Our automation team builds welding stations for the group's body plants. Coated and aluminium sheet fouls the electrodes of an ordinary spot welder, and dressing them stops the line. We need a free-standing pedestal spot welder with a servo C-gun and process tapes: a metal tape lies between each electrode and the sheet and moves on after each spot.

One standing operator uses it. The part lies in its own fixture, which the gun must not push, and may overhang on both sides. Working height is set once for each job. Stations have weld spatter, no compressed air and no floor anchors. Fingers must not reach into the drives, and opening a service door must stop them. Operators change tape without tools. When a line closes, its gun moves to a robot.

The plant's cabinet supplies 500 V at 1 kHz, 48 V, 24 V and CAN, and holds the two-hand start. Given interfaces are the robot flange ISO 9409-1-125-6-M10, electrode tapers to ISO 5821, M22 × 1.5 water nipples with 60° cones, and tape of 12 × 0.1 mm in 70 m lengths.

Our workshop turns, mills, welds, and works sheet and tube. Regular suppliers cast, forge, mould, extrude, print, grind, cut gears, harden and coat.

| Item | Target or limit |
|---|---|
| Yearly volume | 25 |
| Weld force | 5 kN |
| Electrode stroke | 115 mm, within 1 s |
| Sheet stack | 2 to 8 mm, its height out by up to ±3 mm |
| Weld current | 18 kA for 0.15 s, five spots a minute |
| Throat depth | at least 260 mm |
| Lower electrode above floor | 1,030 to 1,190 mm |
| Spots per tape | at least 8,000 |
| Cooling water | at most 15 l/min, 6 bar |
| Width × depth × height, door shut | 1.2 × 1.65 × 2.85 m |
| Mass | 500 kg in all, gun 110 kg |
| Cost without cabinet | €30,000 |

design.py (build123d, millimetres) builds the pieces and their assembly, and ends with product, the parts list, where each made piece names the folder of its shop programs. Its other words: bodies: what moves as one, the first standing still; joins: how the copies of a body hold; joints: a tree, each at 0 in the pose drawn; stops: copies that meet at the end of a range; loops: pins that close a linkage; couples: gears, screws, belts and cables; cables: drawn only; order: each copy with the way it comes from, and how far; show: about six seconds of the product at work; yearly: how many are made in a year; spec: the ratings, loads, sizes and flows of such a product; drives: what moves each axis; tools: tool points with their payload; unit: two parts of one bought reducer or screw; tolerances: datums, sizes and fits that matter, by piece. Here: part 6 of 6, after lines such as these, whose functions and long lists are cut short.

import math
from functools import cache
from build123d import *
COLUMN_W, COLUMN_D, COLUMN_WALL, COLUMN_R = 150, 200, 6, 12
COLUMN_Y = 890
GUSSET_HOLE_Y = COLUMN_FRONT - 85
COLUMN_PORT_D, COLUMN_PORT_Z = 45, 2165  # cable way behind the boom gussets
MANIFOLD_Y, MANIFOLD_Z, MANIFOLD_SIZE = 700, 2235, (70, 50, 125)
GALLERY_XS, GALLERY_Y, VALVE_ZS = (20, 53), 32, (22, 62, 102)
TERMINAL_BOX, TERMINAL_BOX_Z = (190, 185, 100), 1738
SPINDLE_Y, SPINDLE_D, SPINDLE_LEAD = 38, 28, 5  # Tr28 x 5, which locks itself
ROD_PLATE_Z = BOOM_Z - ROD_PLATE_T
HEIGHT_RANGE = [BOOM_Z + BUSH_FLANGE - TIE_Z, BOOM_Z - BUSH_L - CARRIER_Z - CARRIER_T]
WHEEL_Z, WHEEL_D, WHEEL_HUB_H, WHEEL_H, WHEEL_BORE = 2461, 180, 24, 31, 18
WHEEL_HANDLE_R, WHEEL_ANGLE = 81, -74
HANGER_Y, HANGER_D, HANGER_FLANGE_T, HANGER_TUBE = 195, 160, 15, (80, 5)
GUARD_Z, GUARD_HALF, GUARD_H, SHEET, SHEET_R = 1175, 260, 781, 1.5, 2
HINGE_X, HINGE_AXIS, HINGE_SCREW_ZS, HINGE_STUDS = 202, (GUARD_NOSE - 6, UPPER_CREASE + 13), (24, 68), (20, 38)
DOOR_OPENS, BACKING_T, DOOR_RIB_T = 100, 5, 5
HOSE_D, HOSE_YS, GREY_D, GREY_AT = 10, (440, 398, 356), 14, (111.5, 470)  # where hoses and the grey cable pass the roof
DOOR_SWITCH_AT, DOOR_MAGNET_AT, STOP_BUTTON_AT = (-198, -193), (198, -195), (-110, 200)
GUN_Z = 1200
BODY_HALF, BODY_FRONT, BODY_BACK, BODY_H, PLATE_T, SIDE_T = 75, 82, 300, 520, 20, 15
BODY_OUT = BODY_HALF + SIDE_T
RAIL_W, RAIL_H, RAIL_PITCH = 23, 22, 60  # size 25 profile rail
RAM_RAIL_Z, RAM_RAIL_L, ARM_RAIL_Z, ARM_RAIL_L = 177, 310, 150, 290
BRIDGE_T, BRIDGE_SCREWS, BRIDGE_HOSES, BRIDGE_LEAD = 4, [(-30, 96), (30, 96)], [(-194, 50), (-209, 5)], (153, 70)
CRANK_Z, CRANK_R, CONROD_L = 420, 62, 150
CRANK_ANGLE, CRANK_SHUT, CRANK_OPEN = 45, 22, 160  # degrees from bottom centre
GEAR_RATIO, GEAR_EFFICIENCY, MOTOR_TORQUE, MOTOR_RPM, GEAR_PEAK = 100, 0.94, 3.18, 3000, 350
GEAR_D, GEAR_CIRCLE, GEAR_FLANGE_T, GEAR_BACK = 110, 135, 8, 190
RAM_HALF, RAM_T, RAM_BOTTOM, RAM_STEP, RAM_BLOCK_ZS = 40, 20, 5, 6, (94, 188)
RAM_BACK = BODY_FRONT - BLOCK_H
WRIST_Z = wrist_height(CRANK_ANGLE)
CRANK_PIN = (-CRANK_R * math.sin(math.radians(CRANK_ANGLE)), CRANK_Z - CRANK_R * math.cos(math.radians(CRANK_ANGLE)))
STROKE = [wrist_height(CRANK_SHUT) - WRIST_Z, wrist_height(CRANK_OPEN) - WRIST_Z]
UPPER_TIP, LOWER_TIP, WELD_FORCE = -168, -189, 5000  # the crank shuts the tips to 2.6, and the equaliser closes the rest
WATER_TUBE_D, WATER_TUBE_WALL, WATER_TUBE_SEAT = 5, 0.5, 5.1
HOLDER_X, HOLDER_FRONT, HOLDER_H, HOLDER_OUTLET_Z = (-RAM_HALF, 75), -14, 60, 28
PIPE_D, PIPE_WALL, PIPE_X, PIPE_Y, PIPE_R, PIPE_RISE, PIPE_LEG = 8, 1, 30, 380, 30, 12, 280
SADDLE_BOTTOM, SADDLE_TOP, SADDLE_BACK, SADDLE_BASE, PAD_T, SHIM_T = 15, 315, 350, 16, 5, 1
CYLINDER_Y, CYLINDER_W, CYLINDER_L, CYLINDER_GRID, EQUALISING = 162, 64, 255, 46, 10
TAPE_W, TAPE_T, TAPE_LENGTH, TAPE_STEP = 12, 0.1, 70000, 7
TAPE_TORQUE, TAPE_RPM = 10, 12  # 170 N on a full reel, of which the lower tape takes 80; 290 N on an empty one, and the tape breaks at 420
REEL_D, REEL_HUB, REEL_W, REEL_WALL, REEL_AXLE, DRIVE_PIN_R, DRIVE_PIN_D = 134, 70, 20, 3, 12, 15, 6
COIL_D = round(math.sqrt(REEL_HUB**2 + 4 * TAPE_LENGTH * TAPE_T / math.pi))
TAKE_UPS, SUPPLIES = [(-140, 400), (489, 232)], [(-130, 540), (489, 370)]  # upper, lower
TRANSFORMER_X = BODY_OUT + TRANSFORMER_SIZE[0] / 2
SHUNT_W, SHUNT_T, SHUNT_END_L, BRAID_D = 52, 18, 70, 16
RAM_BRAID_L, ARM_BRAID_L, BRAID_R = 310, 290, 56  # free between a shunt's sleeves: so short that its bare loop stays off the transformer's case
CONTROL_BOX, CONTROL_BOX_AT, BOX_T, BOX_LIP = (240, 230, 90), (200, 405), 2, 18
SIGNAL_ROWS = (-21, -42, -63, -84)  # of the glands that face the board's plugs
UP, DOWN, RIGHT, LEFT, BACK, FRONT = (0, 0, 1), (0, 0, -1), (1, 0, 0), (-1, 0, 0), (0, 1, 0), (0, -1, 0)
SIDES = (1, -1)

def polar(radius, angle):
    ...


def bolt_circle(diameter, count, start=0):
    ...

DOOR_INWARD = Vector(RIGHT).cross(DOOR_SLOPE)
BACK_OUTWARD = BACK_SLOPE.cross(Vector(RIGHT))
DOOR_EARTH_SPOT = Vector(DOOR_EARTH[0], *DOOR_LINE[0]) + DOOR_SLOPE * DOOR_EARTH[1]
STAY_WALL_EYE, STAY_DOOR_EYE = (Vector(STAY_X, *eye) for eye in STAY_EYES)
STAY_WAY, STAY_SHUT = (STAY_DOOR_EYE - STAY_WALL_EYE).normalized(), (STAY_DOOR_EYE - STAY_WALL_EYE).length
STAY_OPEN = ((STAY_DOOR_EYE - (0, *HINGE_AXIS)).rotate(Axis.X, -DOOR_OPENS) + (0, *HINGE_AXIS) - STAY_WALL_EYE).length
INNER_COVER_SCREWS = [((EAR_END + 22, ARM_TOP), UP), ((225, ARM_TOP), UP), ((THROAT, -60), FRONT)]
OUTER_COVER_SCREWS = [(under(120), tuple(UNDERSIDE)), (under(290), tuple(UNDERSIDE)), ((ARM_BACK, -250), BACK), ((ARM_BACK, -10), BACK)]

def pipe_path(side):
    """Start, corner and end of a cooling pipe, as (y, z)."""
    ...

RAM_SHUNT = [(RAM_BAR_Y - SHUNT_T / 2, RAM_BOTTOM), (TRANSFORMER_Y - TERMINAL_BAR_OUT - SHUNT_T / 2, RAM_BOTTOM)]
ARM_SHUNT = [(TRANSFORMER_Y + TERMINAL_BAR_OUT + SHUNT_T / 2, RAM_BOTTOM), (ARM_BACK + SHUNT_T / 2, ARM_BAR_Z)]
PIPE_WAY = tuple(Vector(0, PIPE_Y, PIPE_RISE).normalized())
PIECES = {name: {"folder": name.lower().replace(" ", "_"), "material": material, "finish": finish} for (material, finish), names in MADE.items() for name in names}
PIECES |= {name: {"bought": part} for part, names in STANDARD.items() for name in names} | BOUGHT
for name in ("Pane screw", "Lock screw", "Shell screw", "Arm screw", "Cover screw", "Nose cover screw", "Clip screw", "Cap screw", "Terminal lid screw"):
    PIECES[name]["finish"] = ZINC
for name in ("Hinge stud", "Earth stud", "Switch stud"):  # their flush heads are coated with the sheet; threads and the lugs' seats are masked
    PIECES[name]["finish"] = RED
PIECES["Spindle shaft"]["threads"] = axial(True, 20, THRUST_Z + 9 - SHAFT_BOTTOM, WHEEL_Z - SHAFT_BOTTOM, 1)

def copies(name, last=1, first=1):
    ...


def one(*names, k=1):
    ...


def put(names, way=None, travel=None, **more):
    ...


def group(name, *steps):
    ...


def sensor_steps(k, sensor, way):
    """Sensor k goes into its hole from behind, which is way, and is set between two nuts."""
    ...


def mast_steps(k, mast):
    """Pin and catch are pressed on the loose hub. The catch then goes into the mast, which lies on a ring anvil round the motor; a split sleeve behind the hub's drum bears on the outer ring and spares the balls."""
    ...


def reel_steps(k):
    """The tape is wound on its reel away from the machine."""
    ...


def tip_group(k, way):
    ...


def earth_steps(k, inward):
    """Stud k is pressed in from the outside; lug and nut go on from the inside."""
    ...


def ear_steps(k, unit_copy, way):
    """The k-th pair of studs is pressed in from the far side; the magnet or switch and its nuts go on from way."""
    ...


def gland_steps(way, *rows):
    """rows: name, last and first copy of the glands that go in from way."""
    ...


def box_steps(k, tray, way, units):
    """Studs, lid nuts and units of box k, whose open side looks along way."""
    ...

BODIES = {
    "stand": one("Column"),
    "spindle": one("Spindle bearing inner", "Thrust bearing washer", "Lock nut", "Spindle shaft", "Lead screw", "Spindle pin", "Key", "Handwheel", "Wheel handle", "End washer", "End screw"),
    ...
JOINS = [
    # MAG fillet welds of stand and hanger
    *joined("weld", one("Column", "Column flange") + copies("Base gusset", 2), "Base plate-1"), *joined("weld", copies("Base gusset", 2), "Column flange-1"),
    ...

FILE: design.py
# At a trial assembly each pair is screwed together and squared; its dowel holes are drilled and reamed through both pieces, which are then marked as a set.
REAMED_TOGETHER = [["Column flange", "Beam flange"], ["Carrier", "Hanger head"], *[[plate, side] for plate in ("Front plate", "Guide plate") for side in ("Right side plate", "Left side plate")],
                   ["Right arm plate", "Arm nose"], ["Left arm plate", "Arm nose"], ["Right arm plate", "Left arm plate"]]

STEP_ANGLE = math.degrees(TAPE_STEP / (REEL_HUB / 2))
JOINTS = [
    {"name": "handwheel", "type": "hinge", "on": "stand", "moves": "spindle", "at": [0, SPINDLE_Y, WHEEL_Z], "axis": DOWN, "range": [z * 360 / SPINDLE_LEAD for z in HEIGHT_RANGE],
     "holds_by": ["Lead screw-1", "Lead nut-1"]},
    {"name": "height", "type": "slide", "on": "stand", "moves": "gun", "at": [0, SPINDLE_Y, ROD_PLATE_Z], "axis": UP, "range": HEIGHT_RANGE},
    {"name": "crank", "type": "hinge", "on": "gun", "moves": "crank", "at": [0, RAM_BACK, GUN_Z + CRANK_Z], "axis": BACK, "range": [CRANK_SHUT - CRANK_ANGLE, CRANK_OPEN - CRANK_ANGLE]},
    {"name": "rotor", "type": "hinge", "on": "gun", "moves": "rotor", "at": [0, GEAR_BACK, GUN_Z + CRANK_Z], "axis": BACK},
    {"name": "crank pin", "type": "hinge", "on": "crank", "moves": "connecting rod", "at": [CRANK_PIN[0], 10, GUN_Z + CRANK_PIN[1]], "axis": BACK},
    {"name": "main stroke", "type": "slide", "on": "gun", "moves": "ram", "at": [0, BODY_FRONT - RAIL_H / 2, GUN_Z + RAM_RAIL_Z], "axis": UP, "range": STROKE},
    {"name": "equaliser", "type": "slide", "on": "gun", "moves": "arm", "at": [0, CYLINDER_Y, GUN_Z + SADDLE_TOP], "axis": UP, "range": [-EQUALISING, EQUALISING]},
    *[{"name": f"{level} take-up", "type": "hinge", "on": body, "moves": f"{level} take-up reel", "at": [0, TAKE_UPS[k][0], GUN_Z + TAKE_UPS[k][1]], "axis": (RIGHT, LEFT)[k]}
      for k, (level, body) in enumerate((("upper", "ram"), ("lower", "arm")))],
    *[{"name": f"{level} supply", "type": "hinge", "on": body, "moves": f"{level} supply reel", "at": [0, SUPPLIES[k][0], GUN_Z + SUPPLIES[k][1]], "axis": LEFT, "holds_by": one("Brake pad", "Supply axle", k=k + 1)}
      for k, (level, body) in enumerate((("upper", "ram"), ("lower", "arm")))],
    # the gas spring holds the door open; shut, it lies 6 degrees past centre and the magnet does most of the holding
    {"name": "door", "type": "hinge", "on": "gun", "moves": "door", "at": [0, HINGE_AXIS[0], GUARD_Z + HINGE_AXIS[1]], "axis": LEFT, "range": [0, DOOR_OPENS], "holds_by": ["Stay tube-1", "Stay rod-1"]},
    {"name": "stay swing", "type": "hinge", "on": "gun", "moves": "stay rod", "at": list(STAY_WALL_EYE + (0, 0, GUARD_Z)), "axis": LEFT},  # the door limits it to 23 degrees
    {"name": "stay stroke", "type": "slide", "on": "stay rod", "moves": "stay tube", "at": list(STAY_WALL_EYE + (0, 0, GUARD_Z)), "axis": list(STAY_WAY), "range": [-2, STAY_OPEN - STAY_SHUT]},
]

ORDER = [
    group("boom", put(one("Boom floor")), put(one("Boom top"), UP, 230), put(one("Right boom side"), RIGHT, 30), put(one("Left boom side"), LEFT, 30), put(copies("Lifting eye", 2), UP, 30)),
    put(one("Base plate")), put(one("Column"), UP, 30), put(one("Column flange"), FRONT, 60), put(["Base gusset-1"], RIGHT, 500), put(["Base gusset-2"], LEFT, 500),
    put(["@boom"], UP, 30), put(copies("Boom gusset", 2), DOWN, 60),
    group("beam", put(one("Beam")), put(one("Beam flange"), BACK, 30), put(one("End plate"), FRONT, 30), put(one("Crossbar"), FRONT, 30), put(one("Crossbar rib"), FRONT, 30), put(copies("Front gusset", 2), UP, 130)),
    put(["@beam"], FRONT, 60), put(copies("Flange dowel", 2), FRONT, 40), put(copies("Flange washer", 4), FRONT, 20), put(copies("Flange bolt", 4), FRONT, 45),
    *[put(one("Foot pad", "Foot stud", k=k), DOWN, 110) for k in range(1, 7)], put(copies("Foot washer", 6), UP, 90), put(copies("Foot nut", 6), UP, 90),

    group("manifold", put(one("Manifold")), put(copies("Valve", 6), FRONT, 20), put(copies("Water nipple", 2), DOWN, 20), put(one("Flow probe"), UP, 45), put(copies("Flow probe", 3, 2), BACK, 45)),
    put(["@manifold"], RIGHT, 30), put(copies("Manifold screw", 2), RIGHT, 90), put(one("Flow monitor", "Control plug"), RIGHT, 80), put(copies("Monitor screw", 2) + copies("Plug screw", 2), RIGHT, 60),
    put(one("Power socket"), LEFT, 30), put(copies("Socket screw", 2), LEFT, 80),
    *[put(one(name, k=k), way, 20) for k, way in ((1, LEFT), (2, DOWN)) for name in ("Earth lug", "Earth screw")],
    put(["Grommet-1"], FRONT, 15), put(["Grommet-2"], RIGHT, 15),
    group("terminal box", *box_steps(1, "Terminal tray", RIGHT, one("Safety relay", "Terminal block"))),
    put(["@terminal box"], RIGHT, 30), put(copies("Tray screw", 4), RIGHT, 110),
    group("terminal lid", put(one("Terminal lid")), put(copies("Terminal lid screw", 2), RIGHT, 20), put(copies("Terminal lid nut", 2), LEFT, 15)),
    put(["@terminal lid"], RIGHT, 110), put(copies("Lid screw", 4), RIGHT, 20),

    group("rod plate", put(one("Rod plate")), put(copies("Guide bush", 4), UP, 80), put(one("Spindle bush"), DOWN, 30)),
    put(["@rod plate"], DOWN, 30), put(copies("Rod plate dowel", 2), DOWN, 40), put(copies("Rod plate screw", 4), DOWN, 40),
    group("carriage", put(one("Carrier")), put(one("Lead screw", "Lead nut"), DOWN, 300), put(copies("Lead nut screw", 6), DOWN, 35), put(one("Spindle shaft"), UP, 40),
          put(one("Spindle pin"), (*polar(1, WHEEL_ANGLE), 0), 35), put(copies("Guide rod", 4), UP, 20), put(copies("Rod screw", 4), DOWN, 40),
          put(one("Right hanging rail"), RIGHT, 30), put(one("Left hanging rail"), LEFT, 30), put(copies("Hanging rail screw", 3), RIGHT, 45), put(copies("Hanging rail screw", 6, 4), LEFT, 45),
          *[step for k, way in ((1, LEFT), (2, RIGHT)) for step in (
              group(f"bracket {k}", put(one("Shell bracket", k=k)), put(copies("Bracket nut", 2 * k, 2 * k - 1), way, 10)), put([f"@bracket {k}"], DOWN, 30))],
          put(copies("Bracket screw", 4), DOWN, 60), *[put(one(name, k=k), way, 20) for k, way in ((3, UP), (4, DOWN)) for name in ("Earth lug", "Earth screw")]),
    put(["@carriage"], DOWN, 340), put(copies("Tie bar", 2), UP, 30), put(copies("Rod cap", 4), UP, 30), put(copies("Cap screw", 4), UP, 60),
    group("housing", put(one("Bearing housing")), put(one("Spindle bearing outer", "Spindle bearing inner"), DOWN, 20)),
    put(["@housing"], UP, 80), put(copies("Housing washer", 4), UP, 20), put(copies("Housing screw", 4), UP, 30),
    put(one("Thrust bearing seat", "Thrust bearing washer"), UP, 55), put(one("Lock nut"), UP, 45), put(one("Key"), (*polar(1, WHEEL_ANGLE), 0), 20), put(one("Handwheel"), UP, 35),
    put(one("End washer"), UP, 20), put(one("End screw"), UP, 25), put(one("Wheel handle"), UP, 20),

    tip_group(2, UP),
    group("nose", put(one("Arm nose")), put(one("Lower water tube"), UP, 60), put(["Roller-9"], DOWN, 30), put(["Roller pin-6"], RIGHT, 45),
          group("lower shank", put(one("Lower shank")), put(["Shank seal-2"], DOWN, 22)), put(["@lower shank"], UP, 60)),
    group("arm", put(one("Left arm plate")), put(one("Arm core"), RIGHT, 30), put(["@nose"], FRONT, 100), put(copies("Roller", 8, 4), RIGHT, 30), put(one("Right arm plate"), RIGHT, 30),
          put(copies("Nose dowel", 2) + copies("Roller pin", 5), RIGHT, 45), put(copies("Arm screw", 15), RIGHT, 45), put(["@electrode 2"], UP, 25),
          put(one("Inner cover"), (0, -0.3, 1), 20), *[put(copies("Cover screw", 2 * k + 2, 2 * k + 1), way, 15) for k, (_, way) in enumerate(INNER_COVER_SCREWS)],
          put(one("Outer cover"), DOWN, 140), put(one("Back cover"), BACK, 20), *[put(copies("Cover screw", 2 * k + 8, 2 * k + 7), way, 15) for k, (_, way) in enumerate(OUTER_COVER_SCREWS)], put(copies("Nose cover screw", 2), FRONT, 25),
          put(one("Root cover"), FRONT, 20), put(copies("Cover screw", 16, 15), FRONT, 15),
          *[step for k, way in ((1, RIGHT), (2, LEFT)) for step in (
              put(one("Pipe elbow", k=k), way, 20), put(one("Cooling pipe", k=k), PIPE_WAY, 30), put(one("Pipe union", k=k), UP, 25),
              put(copies("Pipe clip", 2 * k, 2 * k - 1), way, 25), put(copies("Clip screw", 2 * k, 2 * k - 1), way, 20), put(one("Insulating pad", k=k), way, 30))],
          put(copies("Insulating sleeve", 4), RIGHT, 60), put(one("Arm bar", "Sensor bracket"), RIGHT, 30), put(copies("Bar washer", 12, 11), RIGHT, 20), put(copies("Arm bar screw", 2) + copies("Sensor bracket screw", 2), RIGHT, 45),
          put(one("Force amplifier"), RIGHT, 20), put(copies("Amplifier screw", 2), RIGHT, 40)),
    group("lower tape drive", *mast_steps(2, "Lower mast")),
    group("upper tape drive", *mast_steps(1, "Upper mast"), put(copies("Roller axle", 3), LEFT, 30), put(copies("Roller", 3), LEFT, 30), put(copies("Roller clip", 3), FRONT, 12)),
    group("connecting rod", put(one("Connecting rod")), *[put(one("Rod bearing outer", "Rod bearing inner", k=k), FRONT, 30) for k in (1, 2)], put(copies("Circlip", 2), FRONT, 15)),
    tip_group(1, DOWN),
    group("crank", put(one("Crank")), put(["Rod pin-1"], FRONT, 30), put(one("Crank dowel"), BACK, 25)),
    group("ram", put(one("Ram")), put(["Rod pin-2"], FRONT, 30), put(copies("Datum pin", 6, 5), BACK, 20)),
    group("main drive", put(one("Front plate")), put(copies("Datum pin", 2), FRONT, 20), *sensor_steps(3, "Home switch-1", BACK),
          put(one("Ram rail"), FRONT, 30), put(copies("Rail screw", 5), FRONT, 45), put(["Rail block-2"], DOWN, 220), put(["Rail block-1"], DOWN, 120),
          put(one("Gearbox case", "Gearbox output", "Gearbox input"), FRONT, 120), put(copies("Gearbox screw", 8), FRONT, 60), put(one("Servo motor", "Servo rotor"), BACK, 45), put(copies("Motor screw", 4), BACK, 200),
          put(["@crank"], FRONT, 20), put(copies("Crank screw", 7), FRONT, 40), put(["@ram"], FRONT, 20), put(copies("Ram screw", 8), FRONT, 35),
          put(["@connecting rod"], FRONT, 35), put(copies("End washer", 3, 2), FRONT, 15), put(copies("End screw", 3, 2), FRONT, 25),
          group("holder", put(one("Holder")), put(one("Upper water tube"), DOWN, 60), put(["Hose elbow-1"], UP, 20), put(["Hose elbow-2"], LEFT, 20),
                group("upper shank", put(one("Upper shank")), put(one("Shank seal"), UP, 12)), put(["@upper shank"], DOWN, 180), put(one("Shank flange"), DOWN, 170), put(copies("Shank screw", 2), DOWN, 30),
                put(["@electrode 1"], DOWN, 25), put(one("Ram bar"), FRONT, 20), put(copies("Bar washer", 10, 9), FRONT, 20), put(copies("Ram bar screw", 2), FRONT, 40), put(copies("Holder bush", 4), FRONT, 30)),
          put(one("Holder pad"), FRONT, 20), put(["@holder"], FRONT, 60), put(copies("Holder washer", 4), FRONT, 20), put(copies("Holder screw", 4), FRONT, 70),
          put(["@upper tape drive"], RIGHT, 120), put(copies("Mast screw", 3), RIGHT, 35)),
    group("control box", *box_steps(2, "Control tray", LEFT, copies("Servo drive", 2)), put(copies("Standoff", 4), RIGHT, 20), put(one("Gun board"), LEFT, 100), put(copies("Board screw", 4), LEFT, 100),
          *gland_steps(BACK, ("Small gland", 6), ("Large gland", 1), ("Power gland", 2)), *gland_steps(FRONT, ("Small gland", 10, 7), ("Large gland", 2, 2))),
    group("cable bridge", put(one("Cable bridge")), *gland_steps(UP, ("Small gland", 12, 12)), *gland_steps(DOWN, ("Large gland", 4, 3))),
    group("bar cooler", put(one("Bar cooler")), put(["Hose elbow-3"], UP, 20), put(["Hose elbow-4"], DOWN, 20)),
    group("hanger", put(one("Hanger tube")), put(one("Hanger head"), UP, 30), put(one("Hanger foot"), DOWN, 30)),
    group("gun",
          group("arm guide", put(one("Guide plate")), put(copies("Datum pin", 4, 3), BACK, 20), put(one("Arm rail"), BACK, 30), put(copies("Rail screw", 10, 6), BACK, 45), put(["Rail block-3"], DOWN, 120), put(["Rail block-4"], UP, 120),
                group("saddle", put(one("Saddle")), put(copies("Datum pin", 8, 7), FRONT, 20)), put(["@saddle"], BACK, 20), put(copies("Saddle screw", 8), BACK, 90)),
          group("equaliser", put(one("Floor plate")), put(one("Equaliser cylinder", "Equaliser rod"), UP, 20), put(copies("Cylinder screw", 4), DOWN, 45),
                group("lug", put(one("Equaliser lug")), put(one("Rod end"), DOWN, 45), put(one("Lug pin"), RIGHT, 55), put(one("Rod end nut"), DOWN, 35)), put(["@lug"], UP, 30)),
          put(one("Left side plate")), put(["@arm guide"], RIGHT, 30), put(["@equaliser"], RIGHT, 160), put(copies("Body dowel", 8, 7), LEFT, 35), put(copies("Body screw", 23, 18), LEFT, 35),
          put(copies("Lug screw", 6), UP, 70), put(["@arm"], BACK, 480), *[put(one("Arm shim", k=k), path=[[0, 0, -275], [60 * s, 0, 0]]) for k, s in enumerate(SIDES, 1)],
          put(copies("Arm bolt", 2), RIGHT, 90), put(one("Strain sensor"), LEFT, 20), put(copies("Strain sensor screw", 2), LEFT, 30),
          put(["@lower tape drive"], RIGHT, 120), put(copies("Mast bolt", 2), RIGHT, 100),
          put(["@main drive"], FRONT, 330), put(copies("Body dowel", 6, 5), LEFT, 35), put(copies("Body screw", 17, 14), LEFT, 35), put(one("Top plate"), UP, 30), put(copies("Body screw", 26, 24), LEFT, 35),
          put(one("Right side plate"), RIGHT, 120), put(copies("Body dowel", 4), RIGHT, 35), put(copies("Body screw", 13), RIGHT, 35),
          put(one("Transformer"), RIGHT, 120), put(copies("Transformer screw", 4), RIGHT, 110), put(one("Sensor plug"), UP, 20), put(copies("Motor plug", 2), UP, 25),
          put(copies("Terminal bar", 2), DOWN, 100), put(copies("Terminal washer", 4), DOWN, 100), put(copies("Terminal screw", 4), DOWN, 100), put(copies("Shunt end", 4), RIGHT, 80), put(["@bar cooler"], RIGHT, 90),
          put(copies("Bar washer", 4), FRONT, 15), put(copies("Shunt screw", 4), FRONT, 50), put(copies("Bar washer", 16, 13), BACK, 20), put(copies("Shunt nut", 4), BACK, 20),
          put(copies("Bar washer", 8, 5), BACK, 15), put(copies("Shunt screw", 8, 5), BACK, 50), put(copies("Bar washer", 18, 17), FRONT, 20), put(copies("Shunt nut", 6, 5), FRONT, 20),
          put(["@control box"], LEFT, 30), put(copies("Tray screw", 8, 5), LEFT, 100), put(one("Control lid"), LEFT, 100), put(copies("Lid screw", 8, 5), LEFT, 20), put(["@cable bridge"], UP, 40), put(copies("Bridge screw", 2), UP, 25),
          *reel_steps(1), *reel_steps(2), put(one("Upper tape", "Lower tape"), in_place="threaded"),
          put(one("Insulating plate"), UP, 20), put(["@hanger"], UP, 20),
          *[put(one(name, k=k + 1), path=[[0, 0, lift], [x, y, 0]]) for name, lift in (("Insulating bush", 25), ("Gun washer", 15), ("Gun screw", 55)) for k, (x, y) in enumerate(bolt_circle(HANGER_D, 6, 30))]),
    put(["@gun"], path=[[0, 0, -30], [0, -900, 0]]), put(copies("Hanger dowel", 2), UP, 40), put(copies("Hanger screw", 6), UP, 40),

    group("door", put(one("Door")), put(copies("Door rib", 2), BACK, 170), put(copies("Hinge stud", 4), tuple(-DOOR_INWARD), 20), *earth_steps(3, tuple(DOOR_INWARD)), *ear_steps(1, "Switch magnet-1", BACK),
          *[put(one("Hinge strap", "Hinge leaf", k=k), tuple(DOOR_INWARD), 20) for k in (1, 2)], put(copies("Leaf nut", 4), tuple(DOOR_INWARD), 15),
          put(one("Front pane"), BACK, 30), put(copies("Pane screw", 12), FRONT, 20), put(copies("Pane washer", 12), BACK, 15), put(copies("Pane nut", 12), BACK, 15), put(one("Door handle"), FRONT, 20), put(copies("Handle screw", 2), BACK, 20),
          put(one("Stay tube", "Stay rod"), LEFT, 40), put(["Stay screw-2"], LEFT, 40), put(one("Stay nut"), RIGHT, 15)),

    group("shell", put(one("Right guard side")), put(copies("Rear nut", 2), FRONT, 10), put(copies("Rear nut", 4, 3), tuple(-BACK_OUTWARD), 10),
          group("left wall", put(one("Left guard side")), put(copies("Rear nut", 6, 5), FRONT, 10), put(copies("Rear nut", 8, 7), tuple(-BACK_OUTWARD), 10), put(copies("Hatch nut", 8, 5), RIGHT, 10), *ear_steps(5, "Hatch switch-2", RIGHT)),
          group("floor", put(one("Guard floor")), put(copies("Floor nut", 8), UP, 10)),
          put(["@floor"], LEFT, 40), put(["@left wall"], LEFT, 40), put(one("Fascia"), FRONT, 300), put(copies("Hinge backing", 2), BACK, 20), *earth_steps(1, RIGHT), *earth_steps(2, BACK),
          put(one("Side pane"), LEFT, 40), put(copies("Pane screw", 26, 13), RIGHT, 20), put(copies("Pane washer", 26, 13), LEFT, 15), put(copies("Pane nut", 26, 13), LEFT, 15),
          put(one("Door switch", "Door magnet"), UP, 30), put(copies("Door switch screw", 2) + copies("Door magnet screw", 2), DOWN, 20), put(one("Stop button"), LEFT, 70), put(one("Stop button nut"), RIGHT, 70),
          put(one("Stay pad"), RIGHT, 30), put(copies("Stay pad screw", 3), LEFT, 20), put(["@door"], FRONT, 400), put(copies("Strap screw", 4), FRONT, 25), put(["Stay screw-1"], RIGHT, 40)),
    put(["@shell"], FRONT, 1150), put(copies("Lock screw", 2), RIGHT, 15), put(copies("Lock screw", 4, 3), LEFT, 15), put(copies("Shell screw", 6), UP, 20),
    put(["Sensor plug-2"], UP, 20), put(["Sensor plug-3"], RIGHT, 20), put(["Sensor plug-5"], path=[[20, 0, 0], [0, 600, 0]]), put(one("Floor cover"), DOWN, 30), put(copies("Floor screw", 4), DOWN, 20),
    *[put(one("Shank guard", k=k), path=[[40 * s, 0, 0], [0, 0, -30]]) for k, s in enumerate(SIDES, 1)], put(copies("Shank guard screw", 4), DOWN, 35),
    group("rear panel", put(one("Rear panel")), put(copies("Hatch nut", 2), FRONT, 10), put(copies("Hatch nut", 4, 3), tuple(-BACK_OUTWARD), 10),
          *ear_steps(2, "Switch magnet-2", BACK), *ear_steps(3, "Hatch switch-1", FRONT), *gland_steps(BACK, ("Small gland", 11, 11), ("Primary gland", 1))),
    put(["@rear panel"], path=[[0, 90, 0], [-560, 0, 0]]), put(copies("Rear screw", 2) + copies("Rear screw", 6, 5), BACK, 20), put(copies("Rear screw", 4, 3) + copies("Rear screw", 8, 7), tuple(BACK_OUTWARD), 20),
    put(["Sensor plug-4"], FRONT, 20),
    group("side hatch", put(one("Hatch")), *ear_steps(6, "Switch magnet-4", RIGHT)),
    put(["@side hatch"], LEFT, 20), put(copies("Hatch screw", 4), LEFT, 20),
    group("reel hatch", put(one("Reel hatch")), *ear_steps(4, "Switch magnet-3", FRONT)),
    put(["@reel hatch"], BACK, 40), put(copies("Thumb screw", 2), BACK, 20), put(copies("Thumb screw", 4, 3), tuple(BACK_OUTWARD), 20),
    group("roof", put(one("Roof")), put(one("Cable seal"), UP, 20)),
    put(["@roof"], path=[[0, 0, 60], [500, 0, 0]]), put(copies("Roof screw", 3), UP, 20), put(one("Guard switch"), BACK, 180), put(copies("Guard switch screw", 2), DOWN, 55),
]


def cable(d, finish, *stretches):
    """Each stretch is a body and the corners of the way on it; a corner is bent to four diameters, or to its fourth number.

    The corners of a FREE stretch are held by nothing: they only aim the two ends of a loop, which takes up a joint's travel.
    """
    corners = [(body, Vector(p[:3]), p[3] if len(p) > 3 else 4 * d) for body, *points in stretches for p in points]
    legs = [b - a for (_, a, _), (_, b, _) in zip(corners, corners[1:])]
    way = [(*corners[0][:2], legs[0])]
    for (body, p, radius), before, after in zip(corners[1:], legs, legs[1:]):
        back = radius * math.tan(math.radians(before.get_angle(after)) / 2)
        way += [(body, p - before.normalized() * back, before), (body, p + after.normalized() * back, after)] if back > 1 else [(body, p, after)]
    way.append((*corners[-1][:2], legs[-1]))
    return {"d": d, "finish": finish, "through": [[body, [round(v, 1) for v in p], [round(v, 3) for v in heading.normalized()]] for body, p, heading in way if body]}


def hose(gallery, row, *stretches):
    """From a valve in a loop to the roof's opening, and on."""
    x, z, y = COLUMN_W / 2 + GALLERY_XS[gallery], MANIFOLD_Z + VALVE_ZS[row], HOSE_YS[row]
    return cable(HOSE_D, HOSE, ("stand", (x, MANIFOLD_Y - 74, z)), (FREE, (x, y, z)), ("gun", (x, y, GUARD_Z + GUARD_H + 10)), *stretches)


def to_board(side, row, y):
    """The last corner before a gland of the control box, and the board's plug behind it."""
    z = GUN_Z + CONTROL_BOX_AT[1] + SIGNAL_ROWS[row]
    return (-BODY_OUT - 18, y, z), (-BODY_OUT - 18, CONTROL_BOX_AT[0] - side * 100, z, 30), (-BODY_OUT - 12.5, CONTROL_BOX_AT[0] - side * 66, z)


def in_column(x, y, z):
    """From the hole in the right gusset through the column to the terminal box, so far off the middle of each port."""
    hole, high, low = GUSSET_HOLE_Y + y, COLUMN_PORT_Z + z, TERMINAL_BOX_Z + z
    return (x, hole, high), (x, COLUMN_Y + y, high), (x, COLUMN_Y + y, low)


def braids(body, ends, length):
    """A shunt arches from the sleeve on that body to the one on the gun, as high as its length lets it."""
    (y0, z0), (y1, z1) = ends
    top, arch = GUN_Z + SHUNT_END_L, abs(y1 - y0) + (math.pi - 2) * BRAID_R
    crown = top + (length - arch + z0 + z1) / 2 + BRAID_R
    return [cable(BRAID_D, "copper", (body, (x, y0, top + z0), (x, y0, crown, BRAID_R), (x, y1, crown, BRAID_R)), ("gun", (x, y1, top + z1)))
            for x in (TRANSFORMER_X + k * (BRAID_D + 1) for k in (-1, 0, 1))]


# Supply rails, all from the inverter cabinet, which stands apart with their fuses, the main switch and the two-hand start:
#   48 V, 25 A (41 A peak) control plug, terminal block, 2 x 4 mm2 in the grey cable, both servo drives
#   24 V, 3 A              the same way, 2 x 1 mm2: safety relay, flow monitor, the drives' logic and brakes, gun board (fuses 1 A and 3.15 A)
#   Earth, 16 mm2          power socket, a screw on the boom, a strap to the carrier, a wire to the guard, another to the door; the primary cable's third core earths the gun
#   The secondary floats on its insulation; a 1 kilohm resistor in the transformer ties it to that core and carries no weld current.
# Main motor and its brake: servo drive 1, 4 x 4 + 2 x 0.5 mm2; its resolver: drive 1, 3 screened pairs. The drive is set to 35 A at most, which is the gearbox's 350 N m,
#   and lowers that with the crank's lever to 6 kN at the tips. Home switch: drive 1's reference input, 3 cores; the ram opens onto it after each start.
# Equaliser motor, brake and encoder: servo drive 2 (set to 6 A), one hybrid cable.
# Tape motors (limited to their rated 0.94 A), encoders and reel sensors: H-bridges U4 and U5 of the gun board, plugs J2 and J3, 8 cores each.
#   The turns of both reels give the coil's radius and so the 7 mm step; a step that the reel sensor doesn't see is a torn or spent tape, and blocks the weld.
# Strain sensor: force amplifier, then J4, 3 poles. Current coil and thermal switches of the transformer, both insulated from its windings, and their screen: J5, 5 poles.
# Stop button (J8), door switch (J7), guard switch (J6) and the hatches' switches (J10 and J11), the only plugs with 4 poles: two channels in series, by J1 and the grey cable to the safety relay,
#   whose contacts take the torque off both drives, the 24 V off the H-bridges and the enable off the inverter.
# Three flow probes: flow monitor, whose contact goes to the terminal block and blocks the weld if any return runs dry. CAN joins cabinet, both drives and the board.
# Water, 4 l/min in each: transformer (top valves), upper electrode (middle), bar cooler and lower electrode (bottom); the outer gallery supplies.
HOSE, LEAD, GREY, ORANGE, EARTH = "black rubber", "#26282a rubber", "#c9cbcc plastic", "#d9701a plastic", "#6fae2c plastic"
FREE, DOOR_LUG = None, DOOR_EARTH_SPOT + DOOR_INWARD * 6 + (-24, 0, GUARD_Z)
CABLES = [
    # power socket to transformer; earth of boom, carrier, guard and door
    cable(24, LEAD, ("stand", (-109, 720, 2252)), (FREE, (-109, 720, 2100), (-109, 800, 1850)), ("gun", (-109, 613, 1850), (-109, 470, 1850, 80), (129, 166, 1840, 80), (129, 166, 1620))),
    cable(6, EARTH, ("stand", (-92, 775, 2320), (-92, 788, 2320), (-79.5, 812, 2320), (-79.5, 826, 2320))),
    cable(6, LEAD, ("stand", (55, 566, 2220.5)), (FREE, (55, 470, 2220.5), (55, 400, 1960)), ("gun", (55, 288, 1954.5))),
    cable(6, EARTH, ("gun", (-120, -74, 1930.5), (-120, -110, 1930.5), (-254, -170, 1895), (-254, -206, 1895))),
    cable(6, EARTH, ("gun", (-136, -354, 1787), (-116, -354, 1787), (-80, -346, 1770), (-56, -346, 1770)), (FREE, (0, -310, 1770), tuple(DOOR_LUG - (40, 0, 0))), ("door", tuple(DOOR_LUG))),
    # control plug to terminal block, safety relay and on to servo drive 1
    cable(14, "#55585a plastic", ("stand", (99, 915, 2310), (99, 915, 2265, 50), (112, 790, 2195), (112, GUSSET_HOLE_Y + 9, COLUMN_PORT_Z + 8, 45), *in_column(9, 9, 8),
                                  (146, COLUMN_Y + 9, TERMINAL_BOX_Z + 8, 42), (124, 965, TERMINAL_BOX_Z + 8))),
    cable(8, LEAD, ("stand", (105, 922, TERMINAL_BOX_Z - 27), (105, 858, TERMINAL_BOX_Z - 27))),
    cable(GREY_D, GREY, ("stand", (154, 814, TERMINAL_BOX_Z - 8), (176, COLUMN_Y - 8, TERMINAL_BOX_Z - 8, 43), *in_column(-8, -8, -8)[::-1], (111.5, GUSSET_HOLE_Y - 8, COLUMN_PORT_Z - 8, 43), (111.5, 640, 2110)),
          (FREE, (111.5, 584, 2063), (*GREY_AT, 2020)), ("gun", (*GREY_AT, 1966), (*GREY_AT, 1730), (-150, 470, 1730, 43), (-150, 400, 1667), (-150, 305, 1667), (-135, 262, 1667))),
    # flow monitor and its probes
    cable(5, LEAD, ("stand", (82, 560, 2347.5), (82, 560, 2185), (100, GUSSET_HOLE_Y - 9, COLUMN_PORT_Z + 10), in_column(-9, -9, 10)[0], in_column(-9, 9, 10)[1], in_column(-9, 9, -10)[2],
                    (105, COLUMN_Y + 9, TERMINAL_BOX_Z - 10, 16), (105, 922, TERMINAL_BOX_Z - 10))),
    cable(4, LEAD, ("stand", (95, 732, 2386), (95, 732, 2406), (95, 690, 2406), (95, 668, 2364), (95, 646, 2364))),
    cable(4, LEAD, ("stand", (95, 776, 2297), (95, 796, 2297), (95, 796, 2418), (95, 684, 2418), (95, 662, 2375), (95, 646, 2375))),
    cable(4, LEAD, ("stand", (95, 776, 2257), (95, 808, 2257), (95, 808, 2430), (95, 678, 2430), (95, 657, 2386), (95, 646, 2386))),
    # main motor, resolver, home switch, equaliser; drive 1 to drive 2 and to the board
    cable(14, ORANGE, ("gun", (0, 360, 1729), (0, 360, 1780, 45), (-116, 425, 1780, 45), (-116, 425, 1650, 45), (-116, 280, 1650))),
    cable(9, LEAD, ("gun", (0, 325, 1729), (0, 325, 1762, 30), (-114, 385, 1762, 30), (-114, 385, 1690, 30), (-114, 280, 1690))),
    cable(4, LEAD, ("gun", (-34, 113.5, 1505), (-34, 128, 1505, 13), (-58, 160, 1462), (-135, 170, 1462), (-135, 400, 1462), (-135, 400, 1615), (-135, 290, 1615), (-115, 262, 1615), (-115, 262, 1634))),
    cable(10, ORANGE, ("gun", (-56, CYLINDER_Y, 1280), (-150, CYLINDER_Y, 1280), (-150, 10, 1440), (-116, 10, 1667), (-116, 120, 1667))),
    cable(6, LEAD, ("gun", (-131, 235, 1690), (-131, 170, 1690))),
    cable(6, LEAD, ("gun", (-131, 225, 1650), (-131, 225, 1625), (-102.5, 200, 1598))),
    # to the board's front: upper tape motor with its reel sensor, transformer's sensors, door switch, stop button
    cable(5, LEAD, ("ram", (153, -140, 1631), (153, -140, 1660)), (FREE, (153, -140, 1860), (*BRIDGE_LEAD, 1860)),
          ("gun", (*BRIDGE_LEAD, 1750), (*BRIDGE_LEAD, 1699, 16), (-70, 70, 1699), (-100, 42, 1699), *to_board(1, 0, 42))),
    cable(4, LEAD, ("ram", (84, -130, 1677.5), (138, -130, 1677.5), (138, -140, 1631))),
    cable(5, LEAD, ("gun", (177, 146, 1616), (177, 146, 1660), (177, 104, 1731), (-112, 104, 1731), (-102, 30, 1731), (-102, 30, 1620), *to_board(1, 1, 30))),
    cable(5, LEAD, ("gun", (*DOOR_SWITCH_AT, 1254), (*DOOR_SWITCH_AT, 1285), (-250, -150, 1285), (-250, 40, 1285), (-250, 40, 1542), *to_board(1, 2, 22))),
    cable(5, LEAD, ("gun", (-169, -110, 1375), (-140, -110, 1375), (-170, -20, 1520), (-170, 34, 1520), *to_board(1, 3, 34))),
    # to the board's back: lower tape motor with its reel sensor, force amplifier with its sensor, guard switch, both hatch switches
    cable(5, LEAD, ("arm", (153, 489, 1463), (153, 495, 1560)), (FREE, (153, 502, 1665), (153, 500, 1665)), ("gun", (60, 500, 1665), (-90, 490, 1665), *to_board(-1, 0, 440))),
    cable(4, LEAD, ("arm", (84, 489, 1507.5), (138, 489, 1507.5), (138, 489, 1463))),
    cable(5, LEAD, ("arm", (38.5, 517, 1138), (38.5, 517, 1180), (-27, 480, 1185), (-27, 430, 1205), (-27, 430, 1290)), (FREE, (-27, 430, 1345), (-108, 405, 1345)), ("gun", (-108, 405, 1420), *to_board(-1, 1, 405))),
    cable(4, LEAD, ("arm", (-23.5, 335, 1120), (-23.5, 335, 1142), (-38, 360, 1162), (-38, 440, 1162), (38.5, 489, 1162), (38.5, 489, 1138))),
    cable(5, LEAD, ("gun", (246.5, 611, 1858.5), (246.5, 611, 1830), (200, 625, 1800), (200, 535, 1800), (-205, 535, 1800), (-205, 370, 1740), (-205, 370, 1542), *to_board(-1, 2, 370))),
    cable(5, LEAD, ("gun", (-160, 499.5, 1678), (-160, 482, 1678), (-190, 440, 1650), (-190, 410, 1521), *to_board(-1, 3, 366))),
    cable(5, LEAD, ("gun", (-194.5, 200, 1741), (-170, 200, 1741), (-180, 365, 1741), (-160, 365, 1615), (-160, 290, 1615), (-102.5, 235, 1590))),
    # water to and from transformer, upper electrode and lower electrode
    hose(0, 2, ("gun", (95, 356, 1750), (121, 246, 1680), (121, 246, 1596))),
    hose(1, 2, ("gun", (128, 356, 1750), (173, 246, 1680), (173, 246, 1596))),
    hose(0, 1, ("gun", (95, 398, 1900), (*BRIDGE_HOSES[0], 1900), (*BRIDGE_HOSES[0], 1690)), (FREE, (*BRIDGE_HOSES[0], 1233)), ("ram", (-100, 62, 1233), (-47.5, 62, 1233, 34), (-47.5, 26, 1233))),
    hose(1, 1, ("gun", (128, 398, 1880), (40, 375, 1880), (*BRIDGE_HOSES[1], 1880), (*BRIDGE_HOSES[1], 1690)), (FREE, (*BRIDGE_HOSES[1], 1272.5)), ("ram", (-26, 0, 1272.5))),
    hose(0, 0, ("gun", (95, 440, 1700), (-58, 402, 1700), (-58, 402, 1520)), (FREE, (-62, 390, 1365), (-PIPE_X, PIPE_Y, 1300)), ("arm", (-PIPE_X, PIPE_Y, 1246))),
    hose(1, 0, ("gun", (128, 440, 1700), (110, 385, 1580)), (FREE, (100, 355, 1515), (64, 400, 1430)), ("arm", (64, 400, 1400), (64, 400, 1357.5, 33), (99, 400, 1357.5))),
    cable(HOSE_D, HOSE, ("arm", (99, 400, 1282.5), (84, 400, 1282.5), (PIPE_X, PIPE_Y, 1282.5), (PIPE_X, PIPE_Y, 1222))),
    # secondary circuit
    *braids("ram", RAM_SHUNT, RAM_BRAID_L),
    *braids("arm", ARM_SHUNT[::-1], ARM_BRAID_L),
]


def water(inlet, outlet):
    return {"of": "water", "bar": 6, "in": list(inlet), "out": list(outlet), "bore": WATER_TUBE_D - 2 * WATER_TUBE_WALL}


CRANK_TORQUE = round(MOTOR_TORQUE * GEAR_RATIO * GEAR_EFFICIENCY)
TAPE_FEED = {"upper take-up": STEP_ANGLE, "lower take-up": STEP_ANGLE, "upper supply": STEP_ANGLE * REEL_HUB / COIL_D, "lower supply": STEP_ANGLE * REEL_HUB / COIL_D}
product = {
    "name": "Pedestal resistance spot welder with a servo C-gun and process tapes",
    "yearly": 25,
    "pieces": PIECES,
    "bodies": BODIES,
    "joins": JOINS,
    "tolerances": {"together": REAMED_TOGETHER},
    "joints": JOINTS,
    "stops": [{"joint": "height", "at": HEIGHT_RANGE[0], "between": ["Tie bar-1", "Guide bush-1"]}, {"joint": "height", "at": HEIGHT_RANGE[1], "between": ["Carrier-1", "Guide bush-1"]},
              {"joint": "door", "at": 0, "between": ["Door-1", "Right guard side-1"]}, {"joint": "door", "at": DOOR_OPENS, "between": ["Stay tube-1", "Stay rod-1"]}],
    "loops": [{"between": ["connecting rod", "ram"], "at": [0, 10, GUN_Z + WRIST_Z], "axis": BACK},
              {"between": ["stay tube", "door"], "at": list(STAY_DOOR_EYE + (0, 0, GUARD_Z)), "axis": LEFT}],
    "couples": [{"follows": "height", "drive": "handwheel", "ratio": SPINDLE_LEAD / 360, "between": ["Lead nut-1", "Lead screw-1"], "unit": True},
                {"follows": "rotor", "drive": "crank", "ratio": GEAR_RATIO, "between": ["Gearbox input-1", "Gearbox output-1"], "unit": True}],
    "drives": [{"joint": "crank", "by": ["Servo motor-1", "Servo rotor-1"], "rated": CRANK_TORQUE, "peak": GEAR_PEAK, "speed": round(6 * MOTOR_RPM / GEAR_RATIO), "brake": True},
               {"joint": "equaliser", "by": ["Equaliser cylinder-1", "Equaliser rod-1"], "rated": 6000, "peak": 9000, "speed": 25, "brake": True},
               *[{"joint": f"{level} take-up", "by": [f"Tape motor-{k}", f"Tape motor shaft-{k}"], "rated": TAPE_TORQUE, "peak": TAPE_TORQUE, "speed": 6 * TAPE_RPM} for k, level in ((1, "upper"), (2, "lower"))]],
    "tools": [{"on": "Electrode-1", "at": [0, 0, GUN_Z + UPPER_TIP], "payload_kg": 0}],  # the work is held by others
    "cables": CABLES,
    "order": ORDER,
    "show": [{"move": {"handwheel": 1800, "door": 95}, "seconds": 1.2},
             {"move": {"handwheel": 2880, "door": 0}, "seconds": 0.8},  # the drives run only with the door shut
             {"move": {"crank": CRANK_OPEN - CRANK_ANGLE, "equaliser": -8}, "seconds": 0.7},
             {"move": {"crank": CRANK_SHUT - CRANK_ANGLE, "equaliser": 0}, "seconds": 0.9},
             {"move": {"crank": 60, "equaliser": -8}, "seconds": 0.6},
             {"move": TAPE_FEED, "seconds": 0.4},
             {"move": {"crank": CRANK_SHUT - CRANK_ANGLE, "equaliser": 0}, "seconds": 0.6},
             {"move": {"crank": 0, **{name: 2 * angle for name, angle in TAPE_FEED.items()}}, "seconds": 0.4},
             {"move": {"handwheel": 0}, "seconds": 1}],
    "spec": {
        "grams": 430000,
        "work": [{"drive": "crank", "by": "motor", "out": "main stroke", "travel": 115, "newtons": WELD_FORCE, "rated": 1000 * CRANK_TORQUE}],
        "loads": [{"on": "Electrode-2", "newtons": WELD_FORCE, "way": DOWN, "at": [0, 0, GUN_Z + LOWER_TIP]}, {"on": "Electrode-1", "newtons": WELD_FORCE, "way": UP, "at": [0, 0, GUN_Z + UPPER_TIP]}],
        "flows": [water((0, 0, GUN_Z + RAM_BOTTOM + HOLDER_H), (HOLDER_X[0], 0, GUN_Z + RAM_BOTTOM + HOLDER_OUTLET_Z)),
                  water(*[(s * PIPE_X, PIPE_Y, GUN_Z + pipe_path(s)[2][1]) for s in SIDES])],
    },
}
